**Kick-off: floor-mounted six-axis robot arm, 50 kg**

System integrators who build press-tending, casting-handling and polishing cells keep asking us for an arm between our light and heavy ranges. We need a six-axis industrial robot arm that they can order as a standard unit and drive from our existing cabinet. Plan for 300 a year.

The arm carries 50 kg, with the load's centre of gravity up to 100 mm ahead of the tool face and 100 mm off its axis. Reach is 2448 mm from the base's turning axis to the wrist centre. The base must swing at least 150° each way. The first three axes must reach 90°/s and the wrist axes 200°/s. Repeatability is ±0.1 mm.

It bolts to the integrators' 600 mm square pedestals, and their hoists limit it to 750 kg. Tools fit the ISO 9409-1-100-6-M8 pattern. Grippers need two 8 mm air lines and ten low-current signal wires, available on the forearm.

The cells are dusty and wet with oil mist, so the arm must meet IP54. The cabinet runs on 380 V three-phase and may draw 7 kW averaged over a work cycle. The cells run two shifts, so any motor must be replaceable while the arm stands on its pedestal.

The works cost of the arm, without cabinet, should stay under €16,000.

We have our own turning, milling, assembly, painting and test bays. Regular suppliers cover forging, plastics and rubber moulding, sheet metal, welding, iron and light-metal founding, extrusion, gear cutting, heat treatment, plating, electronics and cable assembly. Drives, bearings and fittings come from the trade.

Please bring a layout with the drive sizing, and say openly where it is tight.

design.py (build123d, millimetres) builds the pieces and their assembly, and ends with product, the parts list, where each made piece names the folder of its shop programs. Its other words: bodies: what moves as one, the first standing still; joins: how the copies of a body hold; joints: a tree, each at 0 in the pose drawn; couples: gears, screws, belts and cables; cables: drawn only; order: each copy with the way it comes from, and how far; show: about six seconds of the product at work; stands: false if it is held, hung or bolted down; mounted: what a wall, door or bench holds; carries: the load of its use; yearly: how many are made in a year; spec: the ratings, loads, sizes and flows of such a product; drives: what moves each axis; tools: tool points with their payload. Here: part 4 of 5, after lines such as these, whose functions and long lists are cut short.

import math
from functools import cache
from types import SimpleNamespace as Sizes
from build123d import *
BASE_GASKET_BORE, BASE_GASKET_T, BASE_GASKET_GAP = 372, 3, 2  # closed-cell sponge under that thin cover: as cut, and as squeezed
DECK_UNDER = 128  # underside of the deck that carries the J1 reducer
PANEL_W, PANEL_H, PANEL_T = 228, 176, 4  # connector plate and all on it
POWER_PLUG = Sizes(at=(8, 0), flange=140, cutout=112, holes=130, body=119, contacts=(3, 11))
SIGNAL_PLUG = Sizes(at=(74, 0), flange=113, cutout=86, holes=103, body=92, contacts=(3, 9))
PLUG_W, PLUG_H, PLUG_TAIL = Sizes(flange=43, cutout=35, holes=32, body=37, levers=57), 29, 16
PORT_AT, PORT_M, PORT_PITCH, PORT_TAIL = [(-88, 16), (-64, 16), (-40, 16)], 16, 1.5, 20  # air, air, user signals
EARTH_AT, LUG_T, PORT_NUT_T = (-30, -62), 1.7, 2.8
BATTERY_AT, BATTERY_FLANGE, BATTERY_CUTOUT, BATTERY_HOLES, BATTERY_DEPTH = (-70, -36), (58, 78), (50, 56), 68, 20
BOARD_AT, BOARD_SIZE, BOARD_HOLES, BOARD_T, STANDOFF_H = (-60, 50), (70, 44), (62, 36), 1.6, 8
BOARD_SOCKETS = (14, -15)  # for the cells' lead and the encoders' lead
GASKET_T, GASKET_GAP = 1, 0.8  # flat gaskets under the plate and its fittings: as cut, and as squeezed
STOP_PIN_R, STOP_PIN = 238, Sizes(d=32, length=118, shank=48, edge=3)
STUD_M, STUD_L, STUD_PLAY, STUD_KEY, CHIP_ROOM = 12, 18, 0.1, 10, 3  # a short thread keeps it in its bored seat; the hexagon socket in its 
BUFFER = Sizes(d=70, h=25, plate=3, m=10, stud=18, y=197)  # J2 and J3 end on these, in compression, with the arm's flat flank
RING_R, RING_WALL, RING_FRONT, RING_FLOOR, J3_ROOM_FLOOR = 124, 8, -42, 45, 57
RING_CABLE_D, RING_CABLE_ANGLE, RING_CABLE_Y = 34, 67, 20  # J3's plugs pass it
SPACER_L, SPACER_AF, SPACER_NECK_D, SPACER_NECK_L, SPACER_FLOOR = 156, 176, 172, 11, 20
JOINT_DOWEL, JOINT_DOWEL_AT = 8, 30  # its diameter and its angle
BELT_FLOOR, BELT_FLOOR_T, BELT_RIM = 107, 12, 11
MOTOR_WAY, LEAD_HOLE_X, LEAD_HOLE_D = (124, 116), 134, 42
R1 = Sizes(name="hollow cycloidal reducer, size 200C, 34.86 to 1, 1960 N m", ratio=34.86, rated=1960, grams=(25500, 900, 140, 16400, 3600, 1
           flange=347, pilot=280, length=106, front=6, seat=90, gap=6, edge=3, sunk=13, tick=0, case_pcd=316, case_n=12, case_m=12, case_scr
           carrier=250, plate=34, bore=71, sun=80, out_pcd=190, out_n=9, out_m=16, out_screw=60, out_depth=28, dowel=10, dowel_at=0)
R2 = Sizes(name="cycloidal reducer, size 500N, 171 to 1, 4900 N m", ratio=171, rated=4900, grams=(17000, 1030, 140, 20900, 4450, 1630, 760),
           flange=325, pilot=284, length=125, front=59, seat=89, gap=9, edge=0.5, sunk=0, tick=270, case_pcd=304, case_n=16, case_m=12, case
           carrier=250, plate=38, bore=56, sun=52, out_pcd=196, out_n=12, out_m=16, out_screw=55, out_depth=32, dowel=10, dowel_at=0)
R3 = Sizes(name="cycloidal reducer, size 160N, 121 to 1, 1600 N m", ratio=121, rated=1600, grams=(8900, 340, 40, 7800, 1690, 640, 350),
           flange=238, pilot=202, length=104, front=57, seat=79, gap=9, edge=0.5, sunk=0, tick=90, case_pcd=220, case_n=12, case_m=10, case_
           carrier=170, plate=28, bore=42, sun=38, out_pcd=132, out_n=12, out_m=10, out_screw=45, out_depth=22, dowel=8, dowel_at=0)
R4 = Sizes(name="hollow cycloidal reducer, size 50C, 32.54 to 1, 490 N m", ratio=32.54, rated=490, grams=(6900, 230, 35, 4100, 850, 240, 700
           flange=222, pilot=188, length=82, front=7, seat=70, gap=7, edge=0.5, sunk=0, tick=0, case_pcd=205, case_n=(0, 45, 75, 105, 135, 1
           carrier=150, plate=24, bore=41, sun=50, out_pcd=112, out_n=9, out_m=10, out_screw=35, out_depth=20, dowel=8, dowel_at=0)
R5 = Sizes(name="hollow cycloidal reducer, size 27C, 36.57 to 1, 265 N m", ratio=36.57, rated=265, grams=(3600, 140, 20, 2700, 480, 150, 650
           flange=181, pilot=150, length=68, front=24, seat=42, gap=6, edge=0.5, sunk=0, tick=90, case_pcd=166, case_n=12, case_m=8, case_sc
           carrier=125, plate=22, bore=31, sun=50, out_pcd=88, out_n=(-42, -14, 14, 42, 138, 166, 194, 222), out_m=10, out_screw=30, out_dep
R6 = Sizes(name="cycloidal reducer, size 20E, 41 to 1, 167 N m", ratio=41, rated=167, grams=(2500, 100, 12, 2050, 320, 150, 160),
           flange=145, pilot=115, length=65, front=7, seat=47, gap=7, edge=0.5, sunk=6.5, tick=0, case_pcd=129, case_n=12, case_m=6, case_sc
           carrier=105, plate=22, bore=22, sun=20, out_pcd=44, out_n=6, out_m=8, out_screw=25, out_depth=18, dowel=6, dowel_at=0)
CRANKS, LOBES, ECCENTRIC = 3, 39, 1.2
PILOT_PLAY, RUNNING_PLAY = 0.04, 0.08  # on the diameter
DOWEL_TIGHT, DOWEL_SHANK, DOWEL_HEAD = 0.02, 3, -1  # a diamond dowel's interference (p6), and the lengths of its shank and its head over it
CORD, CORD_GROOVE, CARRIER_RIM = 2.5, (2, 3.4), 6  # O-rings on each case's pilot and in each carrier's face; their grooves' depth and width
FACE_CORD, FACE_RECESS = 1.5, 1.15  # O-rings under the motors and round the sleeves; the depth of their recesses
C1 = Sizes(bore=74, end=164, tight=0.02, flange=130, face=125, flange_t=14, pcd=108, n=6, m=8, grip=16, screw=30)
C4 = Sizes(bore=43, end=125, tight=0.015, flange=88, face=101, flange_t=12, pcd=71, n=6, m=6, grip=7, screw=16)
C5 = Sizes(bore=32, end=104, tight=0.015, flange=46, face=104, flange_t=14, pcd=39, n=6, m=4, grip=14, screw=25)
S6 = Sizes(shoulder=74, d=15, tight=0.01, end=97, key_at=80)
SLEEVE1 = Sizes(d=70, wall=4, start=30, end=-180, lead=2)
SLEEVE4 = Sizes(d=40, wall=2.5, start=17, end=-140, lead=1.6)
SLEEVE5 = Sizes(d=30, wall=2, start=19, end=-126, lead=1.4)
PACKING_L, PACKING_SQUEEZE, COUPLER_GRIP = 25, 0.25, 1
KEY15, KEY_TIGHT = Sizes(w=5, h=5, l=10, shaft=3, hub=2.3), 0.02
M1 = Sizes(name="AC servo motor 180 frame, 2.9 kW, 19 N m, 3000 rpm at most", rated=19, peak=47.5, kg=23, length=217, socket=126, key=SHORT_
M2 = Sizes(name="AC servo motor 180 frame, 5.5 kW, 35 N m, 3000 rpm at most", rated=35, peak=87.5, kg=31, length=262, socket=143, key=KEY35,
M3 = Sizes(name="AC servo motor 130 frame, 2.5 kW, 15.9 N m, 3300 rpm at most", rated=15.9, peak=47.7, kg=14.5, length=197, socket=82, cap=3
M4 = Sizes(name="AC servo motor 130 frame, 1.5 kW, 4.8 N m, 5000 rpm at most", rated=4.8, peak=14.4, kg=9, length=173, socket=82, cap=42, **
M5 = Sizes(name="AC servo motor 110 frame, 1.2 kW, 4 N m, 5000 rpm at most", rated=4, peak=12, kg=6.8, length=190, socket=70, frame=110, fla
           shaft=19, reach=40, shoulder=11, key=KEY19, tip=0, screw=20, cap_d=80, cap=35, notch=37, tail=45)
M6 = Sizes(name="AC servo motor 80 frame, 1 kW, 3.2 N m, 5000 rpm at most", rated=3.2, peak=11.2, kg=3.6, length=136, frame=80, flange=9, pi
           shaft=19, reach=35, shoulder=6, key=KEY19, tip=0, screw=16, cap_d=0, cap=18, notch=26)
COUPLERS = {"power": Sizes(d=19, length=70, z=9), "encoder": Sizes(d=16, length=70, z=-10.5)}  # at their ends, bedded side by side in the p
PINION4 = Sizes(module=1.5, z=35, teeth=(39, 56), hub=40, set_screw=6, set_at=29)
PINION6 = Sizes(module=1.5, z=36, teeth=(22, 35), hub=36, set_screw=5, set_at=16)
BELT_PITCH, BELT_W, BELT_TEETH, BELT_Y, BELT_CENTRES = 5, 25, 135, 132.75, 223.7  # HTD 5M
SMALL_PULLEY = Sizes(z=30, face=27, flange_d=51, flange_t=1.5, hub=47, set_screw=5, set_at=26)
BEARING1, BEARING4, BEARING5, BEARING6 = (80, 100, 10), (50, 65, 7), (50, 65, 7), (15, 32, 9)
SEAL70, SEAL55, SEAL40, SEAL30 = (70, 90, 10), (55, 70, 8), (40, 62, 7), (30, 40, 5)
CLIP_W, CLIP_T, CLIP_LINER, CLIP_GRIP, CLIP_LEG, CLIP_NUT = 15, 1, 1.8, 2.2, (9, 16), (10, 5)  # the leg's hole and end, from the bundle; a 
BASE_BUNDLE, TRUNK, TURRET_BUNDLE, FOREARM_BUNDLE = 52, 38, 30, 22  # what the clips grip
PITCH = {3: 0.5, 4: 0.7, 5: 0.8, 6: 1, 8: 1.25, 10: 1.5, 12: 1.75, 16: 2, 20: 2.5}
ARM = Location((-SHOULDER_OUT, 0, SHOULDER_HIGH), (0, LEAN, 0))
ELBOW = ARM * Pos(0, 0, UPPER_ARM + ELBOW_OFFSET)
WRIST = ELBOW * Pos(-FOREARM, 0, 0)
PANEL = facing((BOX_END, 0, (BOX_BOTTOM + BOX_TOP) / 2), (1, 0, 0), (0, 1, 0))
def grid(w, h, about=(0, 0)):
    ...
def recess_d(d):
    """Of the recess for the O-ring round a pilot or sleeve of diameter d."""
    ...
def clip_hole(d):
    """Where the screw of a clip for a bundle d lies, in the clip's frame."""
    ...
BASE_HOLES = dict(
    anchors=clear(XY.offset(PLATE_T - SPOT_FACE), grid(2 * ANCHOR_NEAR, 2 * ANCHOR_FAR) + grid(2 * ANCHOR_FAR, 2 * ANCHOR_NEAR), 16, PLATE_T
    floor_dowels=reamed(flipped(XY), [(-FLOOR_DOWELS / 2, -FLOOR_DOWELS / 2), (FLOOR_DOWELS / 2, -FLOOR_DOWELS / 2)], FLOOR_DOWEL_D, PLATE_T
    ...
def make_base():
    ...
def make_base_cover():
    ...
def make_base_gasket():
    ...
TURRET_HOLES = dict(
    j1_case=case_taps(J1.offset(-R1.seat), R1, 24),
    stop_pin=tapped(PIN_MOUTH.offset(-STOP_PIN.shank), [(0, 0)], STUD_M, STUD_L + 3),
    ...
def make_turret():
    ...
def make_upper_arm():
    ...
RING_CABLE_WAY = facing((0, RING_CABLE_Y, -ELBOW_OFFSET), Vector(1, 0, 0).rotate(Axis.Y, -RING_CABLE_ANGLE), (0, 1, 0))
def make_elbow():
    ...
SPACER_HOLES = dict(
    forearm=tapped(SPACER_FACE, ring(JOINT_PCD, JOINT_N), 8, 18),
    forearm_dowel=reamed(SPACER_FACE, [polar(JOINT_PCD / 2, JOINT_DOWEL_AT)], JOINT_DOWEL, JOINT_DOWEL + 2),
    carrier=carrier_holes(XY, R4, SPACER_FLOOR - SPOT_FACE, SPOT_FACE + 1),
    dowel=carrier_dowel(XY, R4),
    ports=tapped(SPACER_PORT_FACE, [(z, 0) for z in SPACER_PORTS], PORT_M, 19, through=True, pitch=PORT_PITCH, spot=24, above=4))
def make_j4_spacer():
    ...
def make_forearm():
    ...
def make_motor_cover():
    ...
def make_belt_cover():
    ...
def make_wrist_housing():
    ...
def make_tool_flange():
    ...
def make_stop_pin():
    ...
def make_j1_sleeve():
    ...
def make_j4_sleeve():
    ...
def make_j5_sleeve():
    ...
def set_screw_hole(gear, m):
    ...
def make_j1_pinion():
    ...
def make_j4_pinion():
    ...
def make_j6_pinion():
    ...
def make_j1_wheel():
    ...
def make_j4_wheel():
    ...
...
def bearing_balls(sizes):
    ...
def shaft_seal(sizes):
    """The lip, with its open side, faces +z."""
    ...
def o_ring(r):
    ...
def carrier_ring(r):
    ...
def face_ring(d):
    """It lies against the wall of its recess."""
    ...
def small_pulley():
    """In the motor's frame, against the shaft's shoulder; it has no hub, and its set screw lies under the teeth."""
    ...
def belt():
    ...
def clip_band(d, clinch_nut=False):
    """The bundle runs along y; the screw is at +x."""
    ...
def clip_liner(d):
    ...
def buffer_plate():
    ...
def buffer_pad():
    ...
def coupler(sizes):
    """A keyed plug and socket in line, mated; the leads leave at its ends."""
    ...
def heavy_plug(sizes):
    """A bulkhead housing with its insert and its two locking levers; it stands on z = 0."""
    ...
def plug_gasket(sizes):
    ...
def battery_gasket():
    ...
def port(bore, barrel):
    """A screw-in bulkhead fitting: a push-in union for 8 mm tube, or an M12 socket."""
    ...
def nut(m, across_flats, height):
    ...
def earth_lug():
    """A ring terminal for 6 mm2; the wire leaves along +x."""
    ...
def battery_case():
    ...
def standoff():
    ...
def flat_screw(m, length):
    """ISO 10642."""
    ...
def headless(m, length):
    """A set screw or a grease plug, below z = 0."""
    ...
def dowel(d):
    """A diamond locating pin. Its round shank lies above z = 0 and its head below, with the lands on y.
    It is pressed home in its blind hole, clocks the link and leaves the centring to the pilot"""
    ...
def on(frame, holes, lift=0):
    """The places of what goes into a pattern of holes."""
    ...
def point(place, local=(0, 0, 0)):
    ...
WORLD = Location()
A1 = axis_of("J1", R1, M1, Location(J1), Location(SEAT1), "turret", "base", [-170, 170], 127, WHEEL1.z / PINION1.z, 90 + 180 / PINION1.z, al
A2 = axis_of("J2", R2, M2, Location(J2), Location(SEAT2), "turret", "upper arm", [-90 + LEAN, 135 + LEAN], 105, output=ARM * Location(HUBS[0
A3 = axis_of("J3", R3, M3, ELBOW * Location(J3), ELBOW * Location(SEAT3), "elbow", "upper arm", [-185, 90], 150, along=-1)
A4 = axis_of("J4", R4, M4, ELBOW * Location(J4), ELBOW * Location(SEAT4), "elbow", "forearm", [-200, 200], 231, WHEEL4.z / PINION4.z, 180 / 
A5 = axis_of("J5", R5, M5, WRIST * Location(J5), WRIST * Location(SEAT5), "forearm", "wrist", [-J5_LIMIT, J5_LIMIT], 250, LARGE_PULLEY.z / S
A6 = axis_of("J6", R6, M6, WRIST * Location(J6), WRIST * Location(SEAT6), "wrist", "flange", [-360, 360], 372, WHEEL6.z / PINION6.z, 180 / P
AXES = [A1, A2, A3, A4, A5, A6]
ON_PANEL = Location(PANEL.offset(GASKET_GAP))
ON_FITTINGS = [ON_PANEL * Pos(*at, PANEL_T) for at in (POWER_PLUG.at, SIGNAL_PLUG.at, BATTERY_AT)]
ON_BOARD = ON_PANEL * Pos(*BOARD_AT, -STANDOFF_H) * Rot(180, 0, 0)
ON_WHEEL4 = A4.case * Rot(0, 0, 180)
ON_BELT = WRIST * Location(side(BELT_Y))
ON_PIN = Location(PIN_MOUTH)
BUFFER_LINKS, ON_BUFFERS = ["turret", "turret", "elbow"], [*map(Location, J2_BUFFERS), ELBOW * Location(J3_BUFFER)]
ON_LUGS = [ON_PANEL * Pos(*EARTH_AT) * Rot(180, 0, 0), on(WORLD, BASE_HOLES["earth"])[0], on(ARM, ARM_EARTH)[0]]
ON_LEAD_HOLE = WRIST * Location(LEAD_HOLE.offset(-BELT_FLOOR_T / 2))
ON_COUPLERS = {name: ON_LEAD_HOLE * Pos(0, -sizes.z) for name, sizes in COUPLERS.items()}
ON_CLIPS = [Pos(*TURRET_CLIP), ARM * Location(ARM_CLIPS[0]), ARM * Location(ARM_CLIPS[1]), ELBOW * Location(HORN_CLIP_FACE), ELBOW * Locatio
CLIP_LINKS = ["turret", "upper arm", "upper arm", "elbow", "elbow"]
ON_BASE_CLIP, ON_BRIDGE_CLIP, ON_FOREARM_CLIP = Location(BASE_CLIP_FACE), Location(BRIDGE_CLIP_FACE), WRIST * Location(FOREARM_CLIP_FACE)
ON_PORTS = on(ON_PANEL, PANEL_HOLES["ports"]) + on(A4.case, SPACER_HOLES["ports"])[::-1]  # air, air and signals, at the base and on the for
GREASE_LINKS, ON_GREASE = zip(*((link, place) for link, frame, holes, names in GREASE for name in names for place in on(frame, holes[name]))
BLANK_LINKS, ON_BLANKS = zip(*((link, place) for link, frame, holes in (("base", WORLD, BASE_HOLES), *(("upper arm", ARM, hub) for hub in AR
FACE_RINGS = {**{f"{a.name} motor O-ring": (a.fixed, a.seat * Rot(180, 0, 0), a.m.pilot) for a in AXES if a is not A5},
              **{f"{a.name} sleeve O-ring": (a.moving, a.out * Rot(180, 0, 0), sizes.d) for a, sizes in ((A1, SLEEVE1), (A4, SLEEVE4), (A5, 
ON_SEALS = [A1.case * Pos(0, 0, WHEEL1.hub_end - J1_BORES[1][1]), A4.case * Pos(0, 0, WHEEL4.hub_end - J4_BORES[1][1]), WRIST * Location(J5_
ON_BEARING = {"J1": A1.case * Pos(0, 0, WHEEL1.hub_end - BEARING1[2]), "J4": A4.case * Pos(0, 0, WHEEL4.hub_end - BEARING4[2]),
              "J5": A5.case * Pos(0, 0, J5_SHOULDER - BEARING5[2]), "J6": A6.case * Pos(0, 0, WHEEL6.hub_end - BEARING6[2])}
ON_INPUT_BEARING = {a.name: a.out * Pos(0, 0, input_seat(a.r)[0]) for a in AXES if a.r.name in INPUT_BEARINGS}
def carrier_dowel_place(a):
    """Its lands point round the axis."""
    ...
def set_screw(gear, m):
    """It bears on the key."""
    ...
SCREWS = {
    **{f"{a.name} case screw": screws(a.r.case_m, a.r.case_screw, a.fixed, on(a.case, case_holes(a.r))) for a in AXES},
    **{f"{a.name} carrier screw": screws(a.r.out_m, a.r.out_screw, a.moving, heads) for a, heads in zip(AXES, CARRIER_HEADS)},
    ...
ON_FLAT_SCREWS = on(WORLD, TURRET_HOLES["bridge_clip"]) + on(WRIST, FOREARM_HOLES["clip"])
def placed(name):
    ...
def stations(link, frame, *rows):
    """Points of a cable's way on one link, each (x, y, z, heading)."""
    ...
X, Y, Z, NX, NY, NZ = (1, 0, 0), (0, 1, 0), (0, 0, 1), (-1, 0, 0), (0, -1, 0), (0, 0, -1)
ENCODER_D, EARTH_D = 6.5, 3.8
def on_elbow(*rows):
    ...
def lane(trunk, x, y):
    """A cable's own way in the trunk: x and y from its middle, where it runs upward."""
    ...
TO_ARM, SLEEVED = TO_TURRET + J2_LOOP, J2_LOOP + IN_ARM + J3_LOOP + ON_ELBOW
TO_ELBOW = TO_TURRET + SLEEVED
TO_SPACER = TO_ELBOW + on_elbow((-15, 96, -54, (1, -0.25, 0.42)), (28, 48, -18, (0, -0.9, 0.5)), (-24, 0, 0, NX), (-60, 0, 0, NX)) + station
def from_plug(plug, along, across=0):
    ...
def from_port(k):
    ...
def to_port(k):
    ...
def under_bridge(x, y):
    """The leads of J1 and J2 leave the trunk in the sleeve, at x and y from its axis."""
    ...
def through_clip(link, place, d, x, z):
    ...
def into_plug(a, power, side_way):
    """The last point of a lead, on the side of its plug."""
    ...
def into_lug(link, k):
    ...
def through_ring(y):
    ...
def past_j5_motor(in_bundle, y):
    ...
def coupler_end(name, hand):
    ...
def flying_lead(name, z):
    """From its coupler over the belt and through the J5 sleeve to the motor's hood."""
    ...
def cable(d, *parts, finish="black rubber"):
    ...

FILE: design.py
# Rails, all from the cabinet but the last; the cabinet has the mains breaker and the fuses, and draws 7 kW at 380 V for 14.6 kW of motors:
#   motor power, three phases and earth to each motor from its own amplifier, by the power plug. The windings give under 310 V at their top speeds. Peak currents and cores:
#     J2 52 A on 6 mm2, by its 70 A contacts; J1 28 A and J3 31 A on 2.5 mm2, by its 40 A contacts; J4 14 A and J5 12 A on 1 mm2, J6 11 A on 0.75 mm2, by its 16 A contacts;
#   brakes, 24 V, 1.2 A each at most, from six relay outputs and two returns in the power plug, on two further cores of each motor's power cable;
#   encoders, 5 V, 0.15 A each, and their data pairs, from the amplifiers by the signal plug; the windings' thermistors share these cables;
#   user lines: ten cores of 0.2 mm2 (24 V, 1.5 A) and two 8 mm air tubes, from the plate to the J4 spacer; the tubes swivel in their unions, and the cable has a slack turn there;
#   encoder back-up, 4.5 V, under 1 mA, from the battery case through the battery board and its fuse to the signal plug, and on in each encoder's cable.
# All are screened torsion cable for 540 degrees a metre. The stop buttons of cabinet and pendant take the amplifiers' torque off and drop the brake relays.
# The plate, the base and the upper arm each have an earth wire from the power plug, on bare metal; each motor's earth core bonds the link that carries it.
CABLES = [
    cable(13, from_plug(POWER_PLUG, 27), under_bridge(13, -13), through_clip("turret", ON_BRIDGE_CLIP, TURRET_BUNDLE, -1, 7.8),
          stations("turret", WORLD, (24, -108, 419, (0.25, -0.55, 1)), (54, -121, 506, (0.55, 0.05, 1))), into_plug(A1, True, NY)),
    cable(ENCODER_D, from_plug(SIGNAL_PLUG, 30), under_bridge(21, -9.5), through_clip("turret", ON_BRIDGE_CLIP, TURRET_BUNDLE, -10.5, 3.5),
          stations("turret", WORLD, (39, -89, 455, (0.25, 0, 1)), (65, -87, 550, (0.2, 0.05, 1)), (78, -81, 616, (0.15, 0.15, 1))), into_plug(A1, False, NY)),
    cable(16, from_plug(POWER_PLUG, 45), under_bridge(17.5, 1.5), through_clip("turret", ON_BRIDGE_CLIP, TURRET_BUNDLE, 0, -6.7),
          stations("turret", WORLD, (-23, -114, 446, (-0.8, -0.35, 1)), (-49, -127, 476, (-0.9, -0.55, 1))), into_plug(A2, True, NZ)),
    cable(ENCODER_D, from_plug(SIGNAL_PLUG, 18), under_bridge(1.5, -20), through_clip("turret", ON_BRIDGE_CLIP, TURRET_BUNDLE, 10, 4.5),
          stations("turret", WORLD, (-37, -146, 415, (-0.5, -1, 0.35)), (-80, -226, 445, (-0.55, -1, 0.45))), into_plug(A2, False, NY)),
    cable(13, from_plug(POWER_PLUG, 9), lane(TO_ELBOW, -1.3, 10.7), on_elbow((15, 96, -47, (1, -0.55, 0.7)), (52, 38, -55, (0.25, -0.9, -1))), through_ring(4),
          on_elbow((31, 7, -119, (-0.4, -1, -0.6)), (61, -92, -134, (0.7, -1, -0.55))), into_plug(A3, True, Y)),
    cable(ENCODER_D, from_plug(SIGNAL_PLUG, 6), lane(TO_ELBOW, -11.1, 8.6), on_elbow((8, 113, -49, (1, -0.25, 0.55)), (51, 35, -44, (0.05, -0.9, -1))), through_ring(-9),
          on_elbow((33, -2, -109, (-0.85, -1, -0.75)), (55, -133, -130, (0.3, -1, -0.65))), into_plug(A3, False, Y)),
    cable(10.5, from_plug(POWER_PLUG, -6), lane(TO_ELBOW, 10, 6.7), on_elbow((-10, 77, -70, (1, -0.8, 0)), (46, 15, -59, (0.8, -1, 0.6))), into_plug(A4, True, NY)),
    cable(ENCODER_D, from_plug(SIGNAL_PLUG, -6), lane(TO_ELBOW, -14, -0.4), on_elbow((10, 106, -44, (1, -0.25, 0)), (118, 20, -58, (0.6, -1, 0.1))), into_plug(A4, False, NY)),
    cable(10.5, from_plug(POWER_PLUG, -19), lane(TO_SPACER, -5.3, -0.6), past_j5_motor((-3.5, 4), -14), stations("forearm", WRIST, (184, -22, 66, (-1, -0.35, -0.4))), into_plug(A5, True, NY)),
    cable(ENCODER_D, from_plug(SIGNAL_PLUG, -18), lane(TO_SPACER, -11.8, -6.7), past_j5_motor((5.2, 5.4), -5),
          stations("forearm", WRIST, (167, -27, 67, (-0.7, -1, -0.15)), (154, -77, 49, (0.15, -1, -0.7))), into_plug(A5, False, NY)),
    cable(9, from_plug(POWER_PLUG, -31), lane(TO_SPACER, 6.2, -2.5), past_j5_motor((-1.5, -6), 4),
          stations("forearm", WRIST, (178, 6, 56, (-1, 0.15, -0.55)), (138, 36, 17, (-0.35, 1, -0.45))), coupler_end("power", -1)),
    cable(ENCODER_D, from_plug(SIGNAL_PLUG, -30), lane(TO_SPACER, 0, -7.6), past_j5_motor((6.5, -1.8), 13),
          stations("forearm", WRIST, (174, 19, 50, (-1, 0.2, -0.95)), (145, 33, 11, (-0.6, 0.7, -1))), coupler_end("encoder", -1)),
    cable(9, flying_lead("power", 4)),
    cable(ENCODER_D, flying_lead("encoder", -5)),
    cable(8, from_port(0), lane(TO_SPACER, -6.2, -11.8), to_port(3)),
    cable(8, from_port(1), lane(TO_SPACER, 6.2, -11.8), to_port(4)),
    cable(6, from_port(2), lane(TO_SPACER, 12.1, -7.6), stations("forearm", A4.case, (-22, 24, 85, (-0.15, 0.3, 1)), (2, 32, 118, X), (26, 20, 90, (0.15, -0.5, -1))), to_port(5)),
    cable(TRUNK, SLEEVED, finish="black fabric"),
    cable(3, stations("base", ON_PANEL, (*BATTERY_AT, -BATTERY_DEPTH, NZ), (BATTERY_AT[0] - 6, -4, -45, Y)), stations("base", ON_BOARD, (0, BOARD_SOCKETS[0], BOARD_T + 6, NZ))),
    cable(4, stations("base", ON_BOARD, (0, BOARD_SOCKETS[1], BOARD_T + 6, Z)), stations("base", ON_PANEL, (10, 62, -52, X), (SIGNAL_PLUG.at[0], 40, -PLUG_TAIL, Z))),
    cable(EARTH_D, stations("base", ON_LUGS[0], (18, 0, 2.75, X)), stations("base", ON_PANEL, (9, -70, -24, (0.35, 0, -1)), (7, -56, -39, (-0.4, 1, 0.1)), (POWER_PLUG.at[0] - 10, -44, -PLUG_TAIL, Z)), finish="green plastic"),
    cable(EARTH_D, from_plug(POWER_PLUG, -44, 10), stations("base", WORLD, (207, 71, 71, (-1, 0.5, 0)), (75, 100, 100, (-1, 0.2, 0.5))), into_lug("base", 1), finish="green plastic"),
    cable(EARTH_D, from_plug(POWER_PLUG, -44), lane(TO_ARM, 15, -3.3), stations("upper arm", ARM, (-14, 216, 190, (1, -0.7, 0))), into_lug("upper arm", 2), finish="green plastic")]

# Sponge tape is wound round and between the cables where they enter a closed room or pass an edge. It seals and pads; it is greased, so that they twist in it.
# The link, the piece that it sits in, its middle, the hole's diameter and its length
PACKINGS = {"J1 packing": ("base", "Base", Pos(0, 0, DECK_UNDER + PACKING_L / 2), SLEEVE1.d - 2 * SLEEVE1.wall, PACKING_L),
            "J4 packing": ("forearm", "J4 spacer", A4.case * Pos(0, 0, SPACER_FLOOR - PACKING_L / 2), SLEEVE4.d - 2 * SLEEVE4.wall, PACKING_L),
            "J5 packing": ("wrist", "J5 sleeve", A5.case * Pos(0, 0, SLEEVE5.end + PACKING_L / 2), SLEEVE5.d - 2 * SLEEVE5.wall, PACKING_L),
            "J3 lead packing": ("elbow", "Elbow", ELBOW * Location(RING_CABLE_WAY.offset(RING_R - RING_WALL / 2)), RING_CABLE_D, RING_WALL),
            "J6 lead packing": ("forearm", "Forearm", ON_LEAD_HOLE, LEAD_HOLE_D, BELT_FLOOR_T)}


@cache
def packing(name):
    """As wound, before the hole squeezes it."""
    _, _, place, bore, length = PACKINGS[name]
    nearest = [(lead["d"], min(((place.inverse() * Pos(*at)).position for _, at, _ in lead["through"]), key=lambda at: at.length)) for lead in CABLES]
    leads = [(d, at) for d, at in nearest if abs(at.Z) < PACKING_L and math.hypot(at.X, at.Y) < bore / 2]
    if place is ON_LEAD_HOLE:
        leads = [(sizes.d - COUPLER_GRIP, Vector(0, -sizes.z)) for sizes in COUPLERS.values()]
    filled = sum(d * d for d, _ in leads)
    with BuildPart() as sponge:
        with BuildSketch():
            Circle(round(math.sqrt((bore ** 2 - filled) / (1 - PACKING_SQUEEZE) + filled), 1) / 2)
            for d, at in leads:
                with Locations((at.X, at.Y)):
                    Circle(d / 2, mode=Mode.SUBTRACT)
        extrude(amount=length / 2, both=True)
    return sponge.part


if __name__ == "__main__":
    assembly = Compound(children=[
        WORLD * make_base(),  # Base-1
        Location(BASE_HOLES["cover"].face) * make_base_gasket(),  # Base gasket-1
        Location(BASE_HOLES["cover"].face.offset(BASE_GASKET_GAP)) * make_base_cover(),  # Base cover-1
        *placed("Base cover screw"),  # Base cover screw
        WORLD * make_turret(),  # Turret-1
        ARM * make_upper_arm(),  # Upper arm-1
        ELBOW * make_elbow(),  # Elbow-1
        A4.case * make_j4_spacer(),  # J4 spacer-1
        WRIST * make_forearm(),  # Forearm-1
        WRIST * make_motor_cover(),  # Motor cover-1
        WRIST * make_belt_cover(),  # Belt cover-1
        WRIST * make_wrist_housing(),  # Wrist housing-1
        A6.case * make_tool_flange(),  # Tool flange-1
        A1.case * reducer_case(R1),  # J1 reducer case-1
        *[A1.case * at * reducer_bearing(R1) for at in bearing_places(R1)],  # J1 reducer main bearing
        A1.case * Pos(0, 0, -R1.gap) * Rot(180, 0, 0) * reducer_seal(R1),  # J1 reducer seal-1
        A1.out * reducer_carrier(R1),  # J1 reducer carrier-1
        *[A1.out * at * reducer_disc(R1) for at in disc_places(R1)],  # J1 reducer cycloid disc
        *[A1.out * at * reducer_crank(R1) for at in crank_places(R1)],  # J1 reducer crankshaft
        A1.case * centre_shaft(R1, C1),  # J1 reducer input-1
        ON_INPUT_BEARING["J1"] * bearing_ring(BEARING1, True),  # J1 reducer bearing outer ring-1
        ON_INPUT_BEARING["J1"] * bearing_ring(BEARING1, False),  # J1 reducer bearing inner ring-1
        ON_INPUT_BEARING["J1"] * bearing_balls(BEARING1),  # J1 reducer bearing balls-1
        A1.case * Pos(0, 0, o_ring_z(R1)) * o_ring(R1),  # J1 O-ring-1
        A1.out * Pos(0, 0, -CORD_GROOVE[0] / 2) * carrier_ring(R1),  # J1 carrier O-ring-1
        carrier_dowel_place(A1) * dowel(R1.dowel),  # J1 dowel-1
        A1.seat * motor_housing(M1),  # J1 motor housing-1
        A1.seat * motor_stator(M1),  # J1 motor stator-1
        A1.seat * motor_brake(M1),  # J1 motor brake-1
        A1.seat * motor_seal(M1),  # J1 motor seal-1
        A1.seat * motor_encoder(M1),  # J1 motor encoder-1
        A1.seat * motor_power_plug(M1),  # J1 motor power plug-1
        A1.seat * motor_encoder_plug(M1),  # J1 motor encoder plug-1
        A1.rotor * motor_rotor(M1),  # J1 motor rotor-1
        A1.rotor * parallel_key(M1.shaft, M1.key, key_z(M1)),  # J1 key-1
        ON_BEARING["J1"] * bearing_ring(BEARING1, True),  # J1 bearing outer ring-1
        ON_BEARING["J1"] * bearing_ring(BEARING1, False),  # J1 bearing inner ring-1
        ON_BEARING["J1"] * bearing_balls(BEARING1),  # J1 bearing balls-1
        *placed("J1 case screw"),  # J1 case screw
        *placed("J1 carrier screw"),  # J1 carrier screw
        *placed("J1 motor screw"),  # J1 motor screw
        A1.case * make_j1_sleeve(),  # J1 sleeve-1
        A1.case * make_j1_wheel(),  # J1 wheel-1
        A1.rotor * make_j1_pinion(),  # J1 pinion-1
        ON_SEALS[0] * shaft_seal(SEAL70),  # J1 seal-1
        ON_PIN * make_stop_pin(),  # Stop pin-1
        *placed("J1 pinion screw"),  # J1 pinion screw
        *placed("J1 wheel screw"),  # J1 wheel screw
        A2.case * reducer_case(R2),  # J2 reducer case-1
        *[A2.case * at * reducer_bearing(R2) for at in bearing_places(R2)],  # J2 reducer main bearing
        A2.case * Pos(0, 0, -R2.gap) * Rot(180, 0, 0) * reducer_seal(R2),  # J2 reducer seal-1
        A2.out * reducer_carrier(R2),  # J2 reducer carrier-1
        *[A2.out * at * reducer_disc(R2) for at in disc_places(R2)],  # J2 reducer cycloid disc
        *[A2.out * at * reducer_crank(R2) for at in crank_places(R2)],  # J2 reducer crankshaft
        A2.rotor * input_gear(R2, M2),  # J2 reducer input-1
        A2.case * Pos(0, 0, o_ring_z(R2)) * o_ring(R2),  # J2 O-ring-1
        A2.out * Pos(0, 0, -CORD_GROOVE[0] / 2) * carrier_ring(R2),  # J2 carrier O-ring-1
        carrier_dowel_place(A2) * dowel(R2.dowel),  # J2 dowel-1
        A2.seat * motor_housing(M2),  # J2 motor housing-1
        A2.seat * motor_stator(M2),  # J2 motor stator-1
        A2.seat * motor_brake(M2),  # J2 motor brake-1
        A2.seat * motor_seal(M2),  # J2 motor seal-1
        A2.seat * motor_encoder(M2),  # J2 motor encoder-1
        A2.seat * motor_power_plug(M2),  # J2 motor power plug-1
        A2.seat * motor_encoder_plug(M2),  # J2 motor encoder plug-1
        A2.rotor * motor_rotor(M2),  # J2 motor rotor-1
        A2.rotor * parallel_key(M2.shaft, M2.key, key_z(M2)),  # J2 key-1
        *placed("J2 case screw"),  # J2 case screw
        *placed("J2 carrier screw"),  # J2 carrier screw
        *placed("J2 motor screw"),  # J2 motor screw
        *placed("J2 input screw"),  # J2 input screw
        *[at * buffer_plate() for at in ON_BUFFERS],  # Buffer plate
        *[at * buffer_pad() for at in ON_BUFFERS],  # Buffer
        A3.case * reducer_case(R3),  # J3 reducer case-1
        *[A3.case * at * reducer_bearing(R3) for at in bearing_places(R3)],  # J3 reducer main bearing
        A3.case * Pos(0, 0, -R3.gap) * Rot(180, 0, 0) * reducer_seal(R3),  # J3 reducer seal-1
        A3.out * reducer_carrier(R3),  # J3 reducer carrier-1
        *[A3.out * at * reducer_disc(R3) for at in disc_places(R3)],  # J3 reducer cycloid disc
        *[A3.out * at * reducer_crank(R3) for at in crank_places(R3)],  # J3 reducer crankshaft
        A3.rotor * input_gear(R3, M3),  # J3 reducer input-1
        A3.case * Pos(0, 0, o_ring_z(R3)) * o_ring(R3),  # J3 O-ring-1
        A3.out * Pos(0, 0, -CORD_GROOVE[0] / 2) * carrier_ring(R3),  # J3 carrier O-ring-1
        carrier_dowel_place(A3) * dowel(R3.dowel),  # J3 dowel-1
        A3.seat * motor_housing(M3),  # J3 motor housing-1
        A3.seat * motor_stator(M3),  # J3 motor stator-1
        A3.seat * motor_brake(M3),  # J3 motor brake-1
        A3.seat * motor_seal(M3),  # J3 motor seal-1
        A3.seat * motor_encoder(M3),  # J3 motor encoder-1
        A3.seat * motor_power_plug(M3),  # J3 motor power plug-1
        A3.seat * motor_encoder_plug(M3),  # J3 motor encoder plug-1
        A3.rotor * motor_rotor(M3),  # J3 motor rotor-1
        A3.rotor * parallel_key(M3.shaft, M3.key, key_z(M3)),  # J3 key-1
        *placed("J3 case screw"),  # J3 case screw
        *placed("J3 carrier screw"),  # J3 carrier screw
        *placed("J3 motor screw"),  # J3 motor screw
        *placed("J3 input screw"),  # J3 input screw
        A4.case * reducer_case(R4),  # J4 reducer case-1
        *[A4.case * at * reducer_bearing(R4) for at in bearing_places(R4)],  # J4 reducer main bearing
        A4.case * Pos(0, 0, -R4.gap) * Rot(180, 0, 0) * reducer_seal(R4),  # J4 reducer seal-1
        A4.out * reducer_carrier(R4),  # J4 reducer carrier-1
        *[A4.out * at * reducer_disc(R4) for at in disc_places(R4)],  # J4 reducer cycloid disc
        *[A4.out * at * reducer_crank(R4) for at in crank_places(R4)],  # J4 reducer crankshaft
        A4.case * centre_shaft(R4, C4),  # J4 reducer input-1
        ON_INPUT_BEARING["J4"] * bearing_ring(BEARING4, True),  # J4 reducer bearing outer ring-1
        ON_INPUT_BEARING["J4"] * bearing_ring(BEARING4, False),  # J4 reducer bearing inner ring-1
        ON_INPUT_BEARING["J4"] * bearing_balls(BEARING4),  # J4 reducer bearing balls-1
        A4.case * Pos(0, 0, o_ring_z(R4)) * o_ring(R4),  # J4 O-ring-1
        A4.out * Pos(0, 0, -CORD_GROOVE[0] / 2) * carrier_ring(R4),  # J4 carrier O-ring-1
        carrier_dowel_place(A4) * dowel(R4.dowel),  # J4 dowel-1
        A4.seat * motor_housing(M4),  # J4 motor housing-1
        A4.seat * motor_stator(M4),  # J4 motor stator-1
        A4.seat * motor_brake(M4),  # J4 motor brake-1
        A4.seat * motor_seal(M4),  # J4 motor seal-1
        A4.seat * motor_encoder(M4),  # J4 motor encoder-1
        A4.seat * motor_power_plug(M4),  # J4 motor power plug-1
        A4.seat * motor_encoder_plug(M4),  # J4 motor encoder plug-1
        A4.rotor * motor_rotor(M4),  # J4 motor rotor-1
        A4.rotor * parallel_key(M4.shaft, M4.key, key_z(M4)),  # J4 key-1
        ON_BEARING["J4"] * bearing_ring(BEARING4, True),  # J4 bearing outer ring-1
        ON_BEARING["J4"] * bearing_ring(BEARING4, False),  # J4 bearing inner ring-1
        ON_BEARING["J4"] * bearing_balls(BEARING4),  # J4 bearing balls-1
        *placed("J4 case screw"),  # J4 case screw
        *placed("J4 carrier screw"),  # J4 carrier screw
        *placed("J4 motor screw"),  # J4 motor screw
        A4.case * make_j4_sleeve(),  # J4 sleeve-1
        ON_WHEEL4 * make_j4_wheel(),  # J4 wheel-1
        A4.rotor * make_j4_pinion(),  # J4 pinion-1
        A4.rotor * set_screw(PINION4, M4) * headless(PINION4.set_screw, 6),  # J4 set screw-1
        ON_SEALS[1] * shaft_seal(SEAL40),  # J4 seal-1
        on(A4.case, SPACER_HOLES["forearm_dowel"])[0] * Rot(0, 0, JOINT_DOWEL_AT) * Rot(180, 0, 0) * dowel(JOINT_DOWEL),  # Forearm dowel-1
        *placed("J4 wheel screw"),  # J4 wheel screw
        *placed("Forearm screw"),  # Forearm screw
        A5.case * reducer_case(R5),  # J5 reducer case-1
        *[A5.case * at * reducer_bearing(R5) for at in bearing_places(R5)],  # J5 reducer main bearing
        A5.case * Pos(0, 0, -R5.gap) * Rot(180, 0, 0) * reducer_seal(R5),  # J5 reducer seal-1
        A5.out * reducer_carrier(R5),  # J5 reducer carrier-1
        *[A5.out * at * reducer_disc(R5) for at in disc_places(R5)],  # J5 reducer cycloid disc
        *[A5.out * at * reducer_crank(R5) for at in crank_places(R5)],  # J5 reducer crankshaft
        A5.case * centre_shaft(R5, C5),  # J5 reducer input-1
        ON_INPUT_BEARING["J5"] * bearing_ring(BEARING5, True),  # J5 reducer bearing outer ring-1
        ON_INPUT_BEARING["J5"] * bearing_ring(BEARING5, False),  # J5 reducer bearing inner ring-1
        ON_INPUT_BEARING["J5"] * bearing_balls(BEARING5),  # J5 reducer bearing balls-1
        A5.case * Pos(0, 0, o_ring_z(R5)) * o_ring(R5),  # J5 O-ring-1
        A5.out * Pos(0, 0, -CORD_GROOVE[0] / 2) * carrier_ring(R5),  # J5 carrier O-ring-1
        carrier_dowel_place(A5) * dowel(R5.dowel),  # J5 dowel-1
        A5.seat * motor_housing(M5),  # J5 motor housing-1
        A5.seat * motor_stator(M5),  # J5 motor stator-1
        A5.seat * motor_brake(M5),  # J5 motor brake-1
        A5.seat * motor_encoder(M5),  # J5 motor encoder-1
        A5.seat * motor_power_plug(M5),  # J5 motor power plug-1
        A5.seat * motor_encoder_plug(M5),  # J5 motor encoder plug-1
        A5.rotor * motor_rotor(M5),  # J5 motor rotor-1
        A5.rotor * parallel_key(M5.shaft, M5.key, key_z(M5)),  # J5 key-1
        ON_BEARING["J5"] * bearing_ring(BEARING5, True),  # J5 bearing outer ring-1
        ON_BEARING["J5"] * bearing_ring(BEARING5, False),  # J5 bearing inner ring-1
        ON_BEARING["J5"] * bearing_balls(BEARING5),  # J5 bearing balls-1
        *placed("J5 case screw"),  # J5 case screw
        *placed("J5 carrier screw"),  # J5 carrier screw
        *placed("J5 motor screw"),  # J5 motor screw
        A5.case * make_j5_sleeve(),  # J5 sleeve-1
        ON_SEALS[2] * shaft_seal(SEAL55),  # J5 seal-1
        A5.case * make_j5_pulley(),  # J5 pulley-1
        A5.seat * make_j5_slide(),  # J5 slide-1
        A5.rotor * small_pulley(),  # J5 motor pulley-1
        A5.rotor * set_screw(SMALL_PULLEY, M5) * headless(SMALL_PULLEY.set_screw, 6),  # J5 set screw-1
        ON_BELT * belt(),  # J5 belt-1
        *placed("J5 pulley screw"),  # J5 pulley screw
        *placed("Slide screw"),  # Slide screw
        *placed("Jack screw"),  # Jack screw
        *placed("Motor cover screw"),  # Motor cover screw
        *placed("Belt cover screw"),  # Belt cover screw
        A6.case * reducer_case(R6),  # J6 reducer case-1
        *[A6.case * at * reducer_bearing(R6) for at in bearing_places(R6)],  # J6 reducer main bearing
        A6.case * Pos(0, 0, -R6.gap) * Rot(180, 0, 0) * reducer_seal(R6),  # J6 reducer seal-1
        A6.out * reducer_carrier(R6),  # J6 reducer carrier-1
        *[A6.out * at * reducer_disc(R6) for at in disc_places(R6)],  # J6 reducer cycloid disc
        *[A6.out * at * reducer_crank(R6) for at in crank_places(R6)],  # J6 reducer crankshaft
        A6.case * j6_input_shaft(),  # J6 reducer input-1
        ON_INPUT_BEARING["J6"] * bearing_ring(BEARING6, True),  # J6 reducer bearing outer ring-1
        ON_INPUT_BEARING["J6"] * bearing_ring(BEARING6, False),  # J6 reducer bearing inner ring-1
        ON_INPUT_BEARING["J6"] * bearing_balls(BEARING6),  # J6 reducer bearing balls-1
        A6.case * Pos(0, 0, o_ring_z(R6)) * o_ring(R6),  # J6 O-ring-1
        A6.out * Pos(0, 0, -CORD_GROOVE[0] / 2) * carrier_ring(R6),  # J6 carrier O-ring-1
        carrier_dowel_place(A6) * dowel(R6.dowel),  # J6 dowel-1
        A6.seat * motor_housing(M6),  # J6 motor housing-1
        A6.seat * motor_stator(M6),  # J6 motor stator-1
        A6.seat * motor_brake(M6),  # J6 motor brake-1
        A6.seat * motor_seal(M6),  # J6 motor seal-1
        A6.seat * motor_encoder(M6),  # J6 motor encoder-1
        ON_COUPLERS["power"] * coupler(COUPLERS["power"]),  # J6 power coupler-1
        ON_COUPLERS["encoder"] * coupler(COUPLERS["encoder"]),  # J6 encoder coupler-1
        A6.rotor * motor_rotor(M6),  # J6 motor rotor-1
        A6.rotor * parallel_key(M6.shaft, M6.key, key_z(M6)),  # J6 key-1
        ON_BEARING["J6"] * bearing_ring(BEARING6, True),  # J6 bearing outer ring-1
        ON_BEARING["J6"] * bearing_ring(BEARING6, False),  # J6 bearing inner ring-1
        ON_BEARING["J6"] * bearing_balls(BEARING6),  # J6 bearing balls-1
        *placed("J6 case screw"),  # J6 case screw
        *placed("J6 carrier screw"),  # J6 carrier screw
        *placed("J6 motor screw"),  # J6 motor screw
        A6.case * make_j6_wheel(),  # J6 wheel-1
        A6.case * parallel_key(S6.d, KEY15, -S6.key_at),  # J6 wheel key-1
        A6.rotor * make_j6_pinion(),  # J6 pinion-1
        A6.rotor * set_screw(PINION6, M6) * headless(PINION6.set_screw, 6),  # J6 set screw-1
        *[at * headless(10, 8) for at in ON_GREASE],  # Grease plug
        *[at * headless(10, 8) for at in ON_BLANKS],  # Blanking plug
        *[at * clip_band(TRUNK) for at in ON_CLIPS],  # Clip band
        *[at * clip_liner(TRUNK) for at in ON_CLIPS],  # Clip liner
        *placed("Clip screw"),  # Clip screw
        ON_BASE_CLIP * clip_band(BASE_BUNDLE),  # Base clip band-1
        ON_BASE_CLIP * clip_liner(BASE_BUNDLE),  # Base clip liner-1
        *placed("Base clip screw"),  # Base clip screw
        ON_BRIDGE_CLIP * clip_band(TURRET_BUNDLE, True),  # Bridge clip band-1
        ON_BRIDGE_CLIP * clip_liner(TURRET_BUNDLE),  # Bridge clip liner-1
        ON_FLAT_SCREWS[0] * flat_screw(6, 16),  # Bridge clip screw-1
        ON_FOREARM_CLIP * clip_band(FOREARM_BUNDLE, True),  # Forearm clip band-1
        ON_FOREARM_CLIP * clip_liner(FOREARM_BUNDLE),  # Forearm clip liner-1
        ON_FLAT_SCREWS[1] * flat_screw(6, 30),  # Forearm clip screw-1
        ON_PANEL * make_connector_plate(),  # Connector plate-1
        Location(PANEL) * make_plate_gasket(),  # Plate gasket-1
        ON_FITTINGS[0] * Pos(0, 0, GASKET_GAP) * heavy_plug(POWER_PLUG),  # Power plug-1
        ON_FITTINGS[1] * Pos(0, 0, GASKET_GAP) * heavy_plug(SIGNAL_PLUG),  # Signal plug-1
        ON_FITTINGS[2] * Pos(0, 0, GASKET_GAP) * battery_case(),  # Battery case-1
        ON_FITTINGS[0] * plug_gasket(POWER_PLUG),  # Power plug gasket-1
        ON_FITTINGS[1] * plug_gasket(SIGNAL_PLUG),  # Signal plug gasket-1
        ON_FITTINGS[2] * battery_gasket(),  # Battery gasket-1
        *[ON_PORTS[k] * port(8, 14) for k in (0, 1, 3, 4)],  # Air union
        *[ON_PORTS[k] * port(12, 8) for k in (2, 5)],  # User socket
        *[ON_BOARD * Pos(*spot, -STANDOFF_H) * standoff() for spot in grid(*BOARD_HOLES)],  # Standoff
        ON_BOARD * make_battery_board(),  # Battery board-1
        *placed("Board screw"),  # Board screw
        *placed("Plug screw"),  # Plug screw
        *placed("Earth screw"),  # Earth screw
        *placed("Base earth screw"),  # Base earth screw
        *placed("Arm earth screw"),  # Arm earth screw
        *placed("Plate screw"),  # Plate screw
        *[at * Pos(0, 0, -PANEL_T - PORT_NUT_T) * nut(PORT_M, 19, PORT_NUT_T) for at in ON_PORTS[:3]],  # Port nut
        *[at * earth_lug() for at in ON_LUGS],  # Earth lug
        ON_LUGS[0] * Pos(0, 0, LUG_T) * nut(6, 10, 5.2),  # Earth nut-1
        A5.case * Pos(0, 0, INNER_SEAL_Z) * shaft_seal(SEAL30),  # J5 reducer inner seal-1
        FACE_RINGS["J1 motor O-ring"][1] * Pos(0, 0, -FACE_RECESS / 2) * face_ring(FACE_RINGS["J1 motor O-ring"][2]),  # J1 motor O-ring-1
        FACE_RINGS["J2 motor O-ring"][1] * Pos(0, 0, -FACE_RECESS / 2) * face_ring(FACE_RINGS["J2 motor O-ring"][2]),  # J2 motor O-ring-1
        FACE_RINGS["J3 motor O-ring"][1] * Pos(0, 0, -FACE_RECESS / 2) * face_ring(FACE_RINGS["J3 motor O-ring"][2]),  # J3 motor O-ring-1
        FACE_RINGS["J4 motor O-ring"][1] * Pos(0, 0, -FACE_RECESS / 2) * face_ring(FACE_RINGS["J4 motor O-ring"][2]),  # J4 motor O-ring-1
        FACE_RINGS["J6 motor O-ring"][1] * Pos(0, 0, -FACE_RECESS / 2) * face_ring(FACE_RINGS["J6 motor O-ring"][2]),  # J6 motor O-ring-1
        FACE_RINGS["J1 sleeve O-ring"][1] * Pos(0, 0, -FACE_RECESS / 2) * face_ring(FACE_RINGS["J1 sleeve O-ring"][2]),  # J1 sleeve O-ring-1
        FACE_RINGS["J4 sleeve O-ring"][1] * Pos(0, 0, -FACE_RECESS / 2) * face_ring(FACE_RINGS["J4 sleeve O-ring"][2]),  # J4 sleeve O-ring-1
        FACE_RINGS["J5 sleeve O-ring"][1] * Pos(0, 0, -FACE_RECESS / 2) * face_ring(FACE_RINGS["J5 sleeve O-ring"][2]),  # J5 sleeve O-ring-1
        PACKINGS["J1 packing"][2] * packing("J1 packing"),  # J1 packing-1
        PACKINGS["J4 packing"][2] * packing("J4 packing"),  # J4 packing-1
        PACKINGS["J5 packing"][2] * packing("J5 packing"),  # J5 packing-1
        PACKINGS["J3 lead packing"][2] * packing("J3 lead packing"),  # J3 lead packing-1
        PACKINGS["J6 lead packing"][2] * packing("J6 lead packing"),  # J6 lead packing-1
    ])


# ---------------------------------------------------------------- pieces
def made(folder, material, finish, **more):
    return {"folder": folder, "material": material, "finish": finish, **more}


def bought(name, material, finish, grams, **more):
    return {"bought": name, "material": material, "finish": finish, "grams": round(grams, 1), **more}


def thread(male, m, start, end, pitch=None):
    return {"male": male, "d": m, "pitch": pitch or PITCH[m], "from": [round(v, 3) for v in start], "to": [round(v, 3) for v in end]}


def taps(holes):
    return [thread(False, holes.m, point(place), point(place, (0, 0, -holes.depth)), holes.pitch) for place in on(WORLD, holes)]


def copies(name, n=1):
    return [f"{name}-{k + 1}" for k in range(len(SCREWS[name].places) if name in SCREWS else n)]


def one(*names):
    return [f"{name}-1" for name in names]


def key_name(key):
    return f"round-ended shaft key {key.w} x {key.h} x {key.l} to DIN 6885, steel C45"


def dowel_part(d):
    return bought(f"straight diamond locating pin {d} x {2 * d + DOWEL_SHANK + DOWEL_HEAD}, shank p6, head {d - PILOT_PLAY:g}, hardened steel", "bearing steel", "ground steel", 0.0112 * d ** 3)


def clip_parts(name, d, clinch_nut=False):
    sold_as, at = f"harness clip {d} mm with long leg, rubber-lined steel, M6" + " clinch nut" * clinch_nut, clip_hole(d)
    threads = {"threads": [thread(False, 6, (*at, 0), (*at, CLIP_GRIP + CLIP_NUT[1]))]} if clinch_nut else {}
    return {f"{name} band": bought(sold_as, "zinc steel", "zinc steel", 0.46 * d + 4 + 2 * clinch_nut, **threads), f"{name} liner": bought(sold_as, "rubber", "black rubber", 0.12 * d, flexible=True)}


def stud_thread(stop):
    return [thread(True, STUD_M, (0, 0, -stop.shank - 2 * PITCH[STUD_M]), (0, 0, -stop.shank - STUD_L))]


YELLOW, ALLOY_STEEL = "#ffc61a paint", "alloy steel 42CrMo4"  # as sold, quenched and tempered

BATTERY_CASE = "panel battery compartment with gasket, sealed lid and 3 x AA alkaline cells, 4.5 V"
BUFFER_NAME = f"screw-in buffer {BUFFER.d} x {BUFFER.h}, polyurethane 95 Shore A on a steel plate, stud M{BUFFER.m}"
PIECES = {
    "Base": made("base", "cast iron", YELLOW),
    "Base cover": made("base_cover", "galvanised steel DX51D", "zinc steel"),
    "Base gasket": made("base_gasket", "foam", "black rubber"),
    "Turret": made("turret", "ductile iron", YELLOW, threads=taps(TURRET_HOLES["stop_pin"])),
    "Upper arm": made("upper_arm", "ductile iron", YELLOW),
    "Elbow": made("elbow", "ductile iron", YELLOW),
    "J4 spacer": made("j4_spacer", "aluminium A356", YELLOW),
    "Forearm": made("forearm", "aluminium A356", YELLOW),
    "Motor cover": made("motor_cover", "aluminium A356", YELLOW),
    "Belt cover": made("belt_cover", "aluminium A356", YELLOW),
    "Wrist housing": made("wrist_housing", "aluminium A356", YELLOW),
    "Tool flange": made("tool_flange", "steel C45", "chrome"),
    "Stop pin": made("stop_pin", ALLOY_STEEL, YELLOW, threads=stud_thread(STOP_PIN)),
    **{f"{name} sleeve": made(f"{name.lower()}_sleeve", "stainless steel 304", "stainless steel") for name in ("J1", "J4", "J5")},
    **{f"{name} {gear}": made(f"{name.lower()}_{gear}", ALLOY_STEEL, "steel") for name in ("J1", "J4", "J6") for gear in ("pinion", "wheel")},
    "J5 pulley": made("j5_pulley", "aluminium 6061-T6", "anodised aluminium"),
    "J5 slide": made("j5_slide", "mild steel S235", "zinc steel"),
    "Connector plate": made("connector_plate", "mild steel S235", YELLOW),
    "Plate gasket": made("plate_gasket", "rubber EPDM", "black rubber"),
    "Battery board": made("battery_board", "FR4", "green plastic"),
    "Buffer": bought(BUFFER_NAME, "polyurethane rubber", "#e0a020 plastic", 100),
    "Buffer plate": bought(BUFFER_NAME, "zinc steel", "zinc steel", 101, threads=[thread(True, BUFFER.m, (0, 0, 0), (0, 0, -BUFFER.stud))]),
    "J1 seal": bought("rotary shaft seal 70 x 90 x 10, type A, nbr", "rubber", "black rubber", 55),
    "J4 seal": bought("rotary shaft seal 40 x 62 x 7, type A, nbr", "rubber", "black rubber", 27),
    "J5 seal": bought("rotary shaft seal 55 x 70 x 8, type A, nbr", "rubber", "black rubber", 26),
    "J5 motor pulley": bought("timing pulley HTD 5M, 30 teeth, 25 mm belt, bore 19, keyway, without hub", "aluminium 6061", "aluminium", 105, threads=taps(set_screw_hole(SMALL_PULLEY, M5))),
    "J5 belt": bought(f"timing belt round-tooth 5 mm, {BELT_W} wide, endless, {BELT_TEETH * BELT_PITCH} long, {BELT_TEETH} teeth", "rubber", "black rubber", 57, flexible=True),
    "J4 set screw": {"bought": "ISO4026 M6x6"},
    "J5 set screw": {"bought": "ISO4026 M5x6"},
    "J6 set screw": {"bought": "ISO4026 M5x6"},
    "J6 wheel key": bought(key_name(KEY15), "steel C45", "steel", 2),
    "Forearm dowel": dowel_part(JOINT_DOWEL),
    **{name: bought("taper screw plug DIN906 M10x1, steel, hexagon socket 5", "mild steel S235", "blackened steel", 3.9, threads=[thread(True, 10, (0, 0, 0), (0, 0, -8), 1)])
       for name in ("Grease plug", "Blanking plug")},
    **clip_parts("Clip", TRUNK), **clip_parts("Base clip", BASE_BUNDLE), **clip_parts("Bridge clip", TURRET_BUNDLE, True), **clip_parts("Forearm clip", FOREARM_BUNDLE, True),
    "Bridge clip screw": {"bought": "ISO10642 M6x16", "finish": YELLOW},
    "Forearm clip screw": {"bought": "ISO10642 M6x30", "finish": YELLOW},
    "Power plug": bought("modular heavy-duty panel connector 24B with two levers, keyed, PE, 4 contacts 70 A, 8 contacts 40 A and 20 contacts 16 A, 500 V, IP65", "aluminium A380", "grey paint", 420),
    "Signal plug": bought("heavy-duty panel connector 16B with two levers, keyed, 72 contacts 10 A 250 V, IP65", "aluminium A380", "grey paint", 290),
    "J6 power coupler": bought("in-line circular plug and socket M15, keyed, 3 + PE contacts 14 A 630 V and 2 for the brake, IP67", "PA66", "black plastic", 32),
    "J6 encoder coupler": bought("in-line circular plug and socket M12 A, keyed, 8 contacts 2 A 30 V, screened, IP67", "PA66", "black plastic", 24),
    "Air union": bought("bulkhead push-in union M16x1.5, 8 mm tube, 10 bar", "brass", "nickel", 40, threads=[thread(True, PORT_M, (0, 0, 0), (0, 0, -PORT_TAIL), PORT_PITCH)]),
    "User socket": bought("circular connector M12 A, 12 pins, panel, M16x1.5, 30 V, 1.5 A", "brass", "nickel", 24, threads=[thread(True, PORT_M, (0, 0, 0), (0, 0, -PORT_TAIL), PORT_PITCH)]),
    "Power plug gasket": bought("flange gasket for heavy-duty panel connector 24B, NBR", "rubber", "black rubber", 2.6),
    "Signal plug gasket": bought("flange gasket for heavy-duty panel connector 16B, NBR", "rubber", "black rubber", 2.2),
    "Battery gasket": bought(BATTERY_CASE, "rubber", "black rubber", 2.1),
    "Port nut": bought("thin panel nut M16x1.5, hexagon 19, 2.8 thick, brass", "brass", "nickel", 3.1, threads=[thread(False, PORT_M, (0, 0, 0), (0, 0, PORT_NUT_T), PORT_PITCH)]),
    "Earth lug": bought("bare ring terminal 6 mm2, M6", "copper, tinned", "tin", 2.1),
    "Earth nut": {"bought": "ISO4032 M6"},
    "J5 reducer inner seal": bought(R5.name, "rubber", "black rubber", 6),
    **{name: {"bought": f"ORING {recess_d(d) - 2 * FACE_CORD:g}x{FACE_CORD}"} for name, (_, _, d) in FACE_RINGS.items()},
    **{name: bought("closed-cell EPDM sponge tape, 3 thick", "foam", "black rubber", bore ** 2 * length / 8000) for name, (_, _, _, bore, length) in PACKINGS.items()},
    "Battery case": bought(BATTERY_CASE, "ABS", "black plastic", 105),
    "Standoff": bought("male-female hexagon standoff M3 x 8 + 4, 5.5 across flats, brass", "brass", "brass", 1.7,
                       threads=[thread(True, 3, (0, 0, 0), (0, 0, -PANEL_T)), thread(False, 3, (0, 0, STANDOFF_H), (0, 0, 2))]),
    **{name: {"bought": f"ISO4762 M{s.m}x{s.length}", "finish": YELLOW if name == "J4 case screw" else "blackened steel"} for name, s in SCREWS.items()}}

# Parts of the bought units: how many (reducers) or the share of the mass (motors), material, finish
REDUCER_PARTS = {"case": (1, "steel", "steel"), "main bearing": (2, "bearing steel", "ground steel"), "seal": (1, "rubber", "black rubber"), "carrier": (1, "steel", "steel"),
                 "cycloid disc": (2, "bearing steel", "ground steel"), "crankshaft": (CRANKS, "steel", "blackened steel"), "input": (1, "steel", "ground steel")}
MOTOR_PARTS = {"housing": (0.24, "aluminium", "#303032 paint"), "stator": (0.36, "electrical steel and copper", "copper"), "rotor": (0.24, "steel", "steel"),
               "brake": (0.125, "steel", "blackened steel"), "encoder": (0.033, "aluminium", "#303032 paint"), "power plug": (0.001, "zinc", "#303032 paint"),
               "encoder plug": (0.001, "zinc", "#303032 paint"), "seal": (0.001, "rubber", "black rubber")}
BEARINGS = {"J1": ("thin section bearing 80 x 100 x 10, radial, 15 kN", 152), "J4": ("thin section bearing 50 x 65 x 7, radial, 6.1 kN", 52),
            "J5": ("thin section bearing 50 x 65 x 7, radial, sealed and greased, 6.1 kN", 52), "J6": ("deep groove ball bearing 15 x 32 x 9, 5.6 kN", 30)}
CASE_FINISH = {"J1": YELLOW, "J4": YELLOW, "J6": "chrome"}  # these cases are part of the robot's skin
HOLLOW_SHAFTS = {"J1": C1, "J4": C4, "J5": C5}


def motor_parts(a):
    """J6's motor has no plugs; J5's stands in the dry belt room and has no seal."""
    return [part for part in MOTOR_PARTS if (a.m.cap_d or "plug" not in part) and (a is not A5 or part != "seal")]


def reducer_copies(a, *parts):
    return [copy for part in parts for copy in copies(f"{a.name} reducer {part}", REDUCER_PARTS[part][0])]


def bearing_copies(a, name="bearing"):
    return one(*(f"{a.name} {name} {part}" for part in ("outer ring", "balls", "inner ring")))


for a in AXES:
    for (part, (count, material, finish)), grams in zip(REDUCER_PARTS.items(), a.r.grams):
        PIECES[f"{a.name} reducer {part}"] = bought(a.r.name, material, CASE_FINISH.get(a.name, finish) if part == "case" else finish, grams)
    for part in motor_parts(a):
        share, material, finish = MOTOR_PARTS[part]
        options = ", oil seal" * ("seal" in motor_parts(a)) + ", flying leads" * (not a.m.cap_d)
        PIECES[f"{a.name} motor {part}"] = bought(f"{a.m.name}, 380 V, with 24 V brake and absolute encoder{options}", material, finish, 1000 * a.m.kg * share)
    PIECES[f"{a.name} reducer carrier"]["threads"] = taps(carrier_taps(a.r))
    PIECES[f"{a.name} O-ring"] = {"bought": f"ORING {a.r.pilot - 2 * CORD_GROOVE[0]}x{CORD}"}
    PIECES[f"{a.name} carrier O-ring"] = {"bought": f"ORING {a.r.carrier - 2 * CARRIER_RIM}x{CORD}"}
    PIECES[f"{a.name} dowel"] = dowel_part(a.r.dowel)
    PIECES[f"{a.name} key"] = bought(key_name(a.m.key), "steel C45", "steel", a.m.key.w * a.m.key.h * a.m.key.l * 0.0075)
    if a.m.tip:
        PIECES[f"{a.name} motor rotor"]["threads"] = [thread(False, a.m.tip, (0, 0, a.m.reach), (0, 0, a.m.reach - 3 * a.m.tip))]
    if a.name in HOLLOW_SHAFTS:
        PIECES[f"{a.name} reducer input"]["threads"] = taps(shaft_taps(HOLLOW_SHAFTS[a.name]))
    if a.name in BEARINGS:
        for part, share in (("outer ring", 0.46), ("inner ring", 0.41), ("balls", 0.13)):
            PIECES[f"{a.name} bearing {part}"] = bought(BEARINGS[a.name][0], "bearing steel", "ground steel", BEARINGS[a.name][1] * share)
            if a.name in ON_INPUT_BEARING:
                PIECES[f"{a.name} reducer bearing {part}"] = bought(a.r.name, "bearing steel", "ground steel", BEARINGS[a.name][1] * share)
    if a.name in ON_INPUT_BEARING:
        PIECES[f"{a.name} reducer input"]["grams"] -= BEARINGS[a.name][1]

# ---------------------------------------------------------------- bodies, joints and drives
BODIES = {
    "base": one("Base", "Base cover", "Base gasket", "J1 sleeve", "Connector plate", "Battery board", "Battery case", "Power plug", "Signal plug", "User socket") + copies("Air union", 2) + copies("Standoff", 4)
    + copies("Port nut", 3) + copies("Earth lug", 2) + one("Power plug gasket", "Signal plug gasket", "Earth nut", "Plate gasket", "Battery gasket", "Base clip band", "Base clip liner"),
    "turret": one("Turret", "Stop pin", "J1 seal", "Bridge clip band", "Bridge clip liner", "Bridge clip screw"),
    "upper arm": one("Upper arm") + ["Earth lug-3"],
    "elbow": one("Elbow", "J4 seal"),
    "forearm": one("Forearm", "J4 spacer", "J4 sleeve", "Forearm dowel", "Motor cover", "Belt cover", "J5 slide", "J5 belt", "J5 seal", "J6 power coupler", "J6 encoder coupler")
    + one("Forearm clip band", "Forearm clip liner", "Forearm clip screw") + ["Air union-3", "Air union-4", "User socket-2"],
    "wrist": one("Wrist housing", "J5 sleeve"),
    "flange": one("Tool flange"),
    "J1 input": one("J1 wheel"), "J4 input": one("J4 wheel"), "J5 input": one("J5 pulley", "J5 reducer inner seal"), "J6 input": one("J6 wheel", "J6 wheel key"),
    "J1 rotor": one("J1 pinion"), "J2 rotor": [], "J3 rotor": [], "J4 rotor": one("J4 pinion", "J4 set screw"), "J5 rotor": one("J5 motor pulley", "J5 set screw"),
    "J6 rotor": one("J6 pinion", "J6 set screw")}
# glue: retaining compound; the buffers are sold bonded to their plates. The dowels' shanks are p6 in H7, and their heads slide in. The bearings' outer rings slide into H7 seats.
JOINS = [["J1 sleeve-1", "Base-1", "glue"], ["J4 sleeve-1", "J4 spacer-1", "glue"], ["J5 sleeve-1", "Wrist housing-1", "glue"],
         ["J1 seal-1", "Turret-1", "press"], ["J4 seal-1", "Elbow-1", "press"], ["J5 seal-1", "Forearm-1", "press"], ["Forearm dowel-1", "J4 spacer-1", "press"],
         ["J6 wheel key-1", "J6 reducer input-1", "press"], ["J6 wheel-1", "J6 reducer input-1", "glue"], ["J5 reducer inner seal-1", "J5 reducer input-1", "press"],
         *([f"J6 {name} coupler-1", "J6 lead packing-1", "press"] for name in COUPLERS), *([f"Buffer-{k + 1}", f"Buffer plate-{k + 1}", "glue"] for k in range(len(ON_BUFFERS)))]
JOINTS, COUPLES, DRIVES = [], [], []
ON_CARRIER = {"J1": "Base", "J2": "Upper arm", "J3": "Upper arm", "J4": "J4 spacer", "J5": "Wrist housing", "J6": "Tool flange"}

for name, s in SCREWS.items():
    if s.link:
        BODIES[s.link] += copies(name)
for k, link in enumerate(CLIP_LINKS):
    BODIES[link] += [f"Clip {part}-{k + 1}" for part in ("band", "liner", "screw")]
for k, link in enumerate(GREASE_LINKS):
    BODIES[link].append(f"Grease plug-{k + 1}")
for k, link in enumerate(BLANK_LINKS):
    BODIES[link].append(f"Blanking plug-{k + 1}")
for k, link in enumerate(BUFFER_LINKS):
    BODIES[link] += [f"Buffer-{k + 1}", f"Buffer plate-{k + 1}"]
for name, (link, _, _) in FACE_RINGS.items():
    BODIES[link] += one(name)
for name, (link, host, *_) in PACKINGS.items():
    BODIES[link] += one(name)
    JOINS.append(one(name, host) + ["press"])
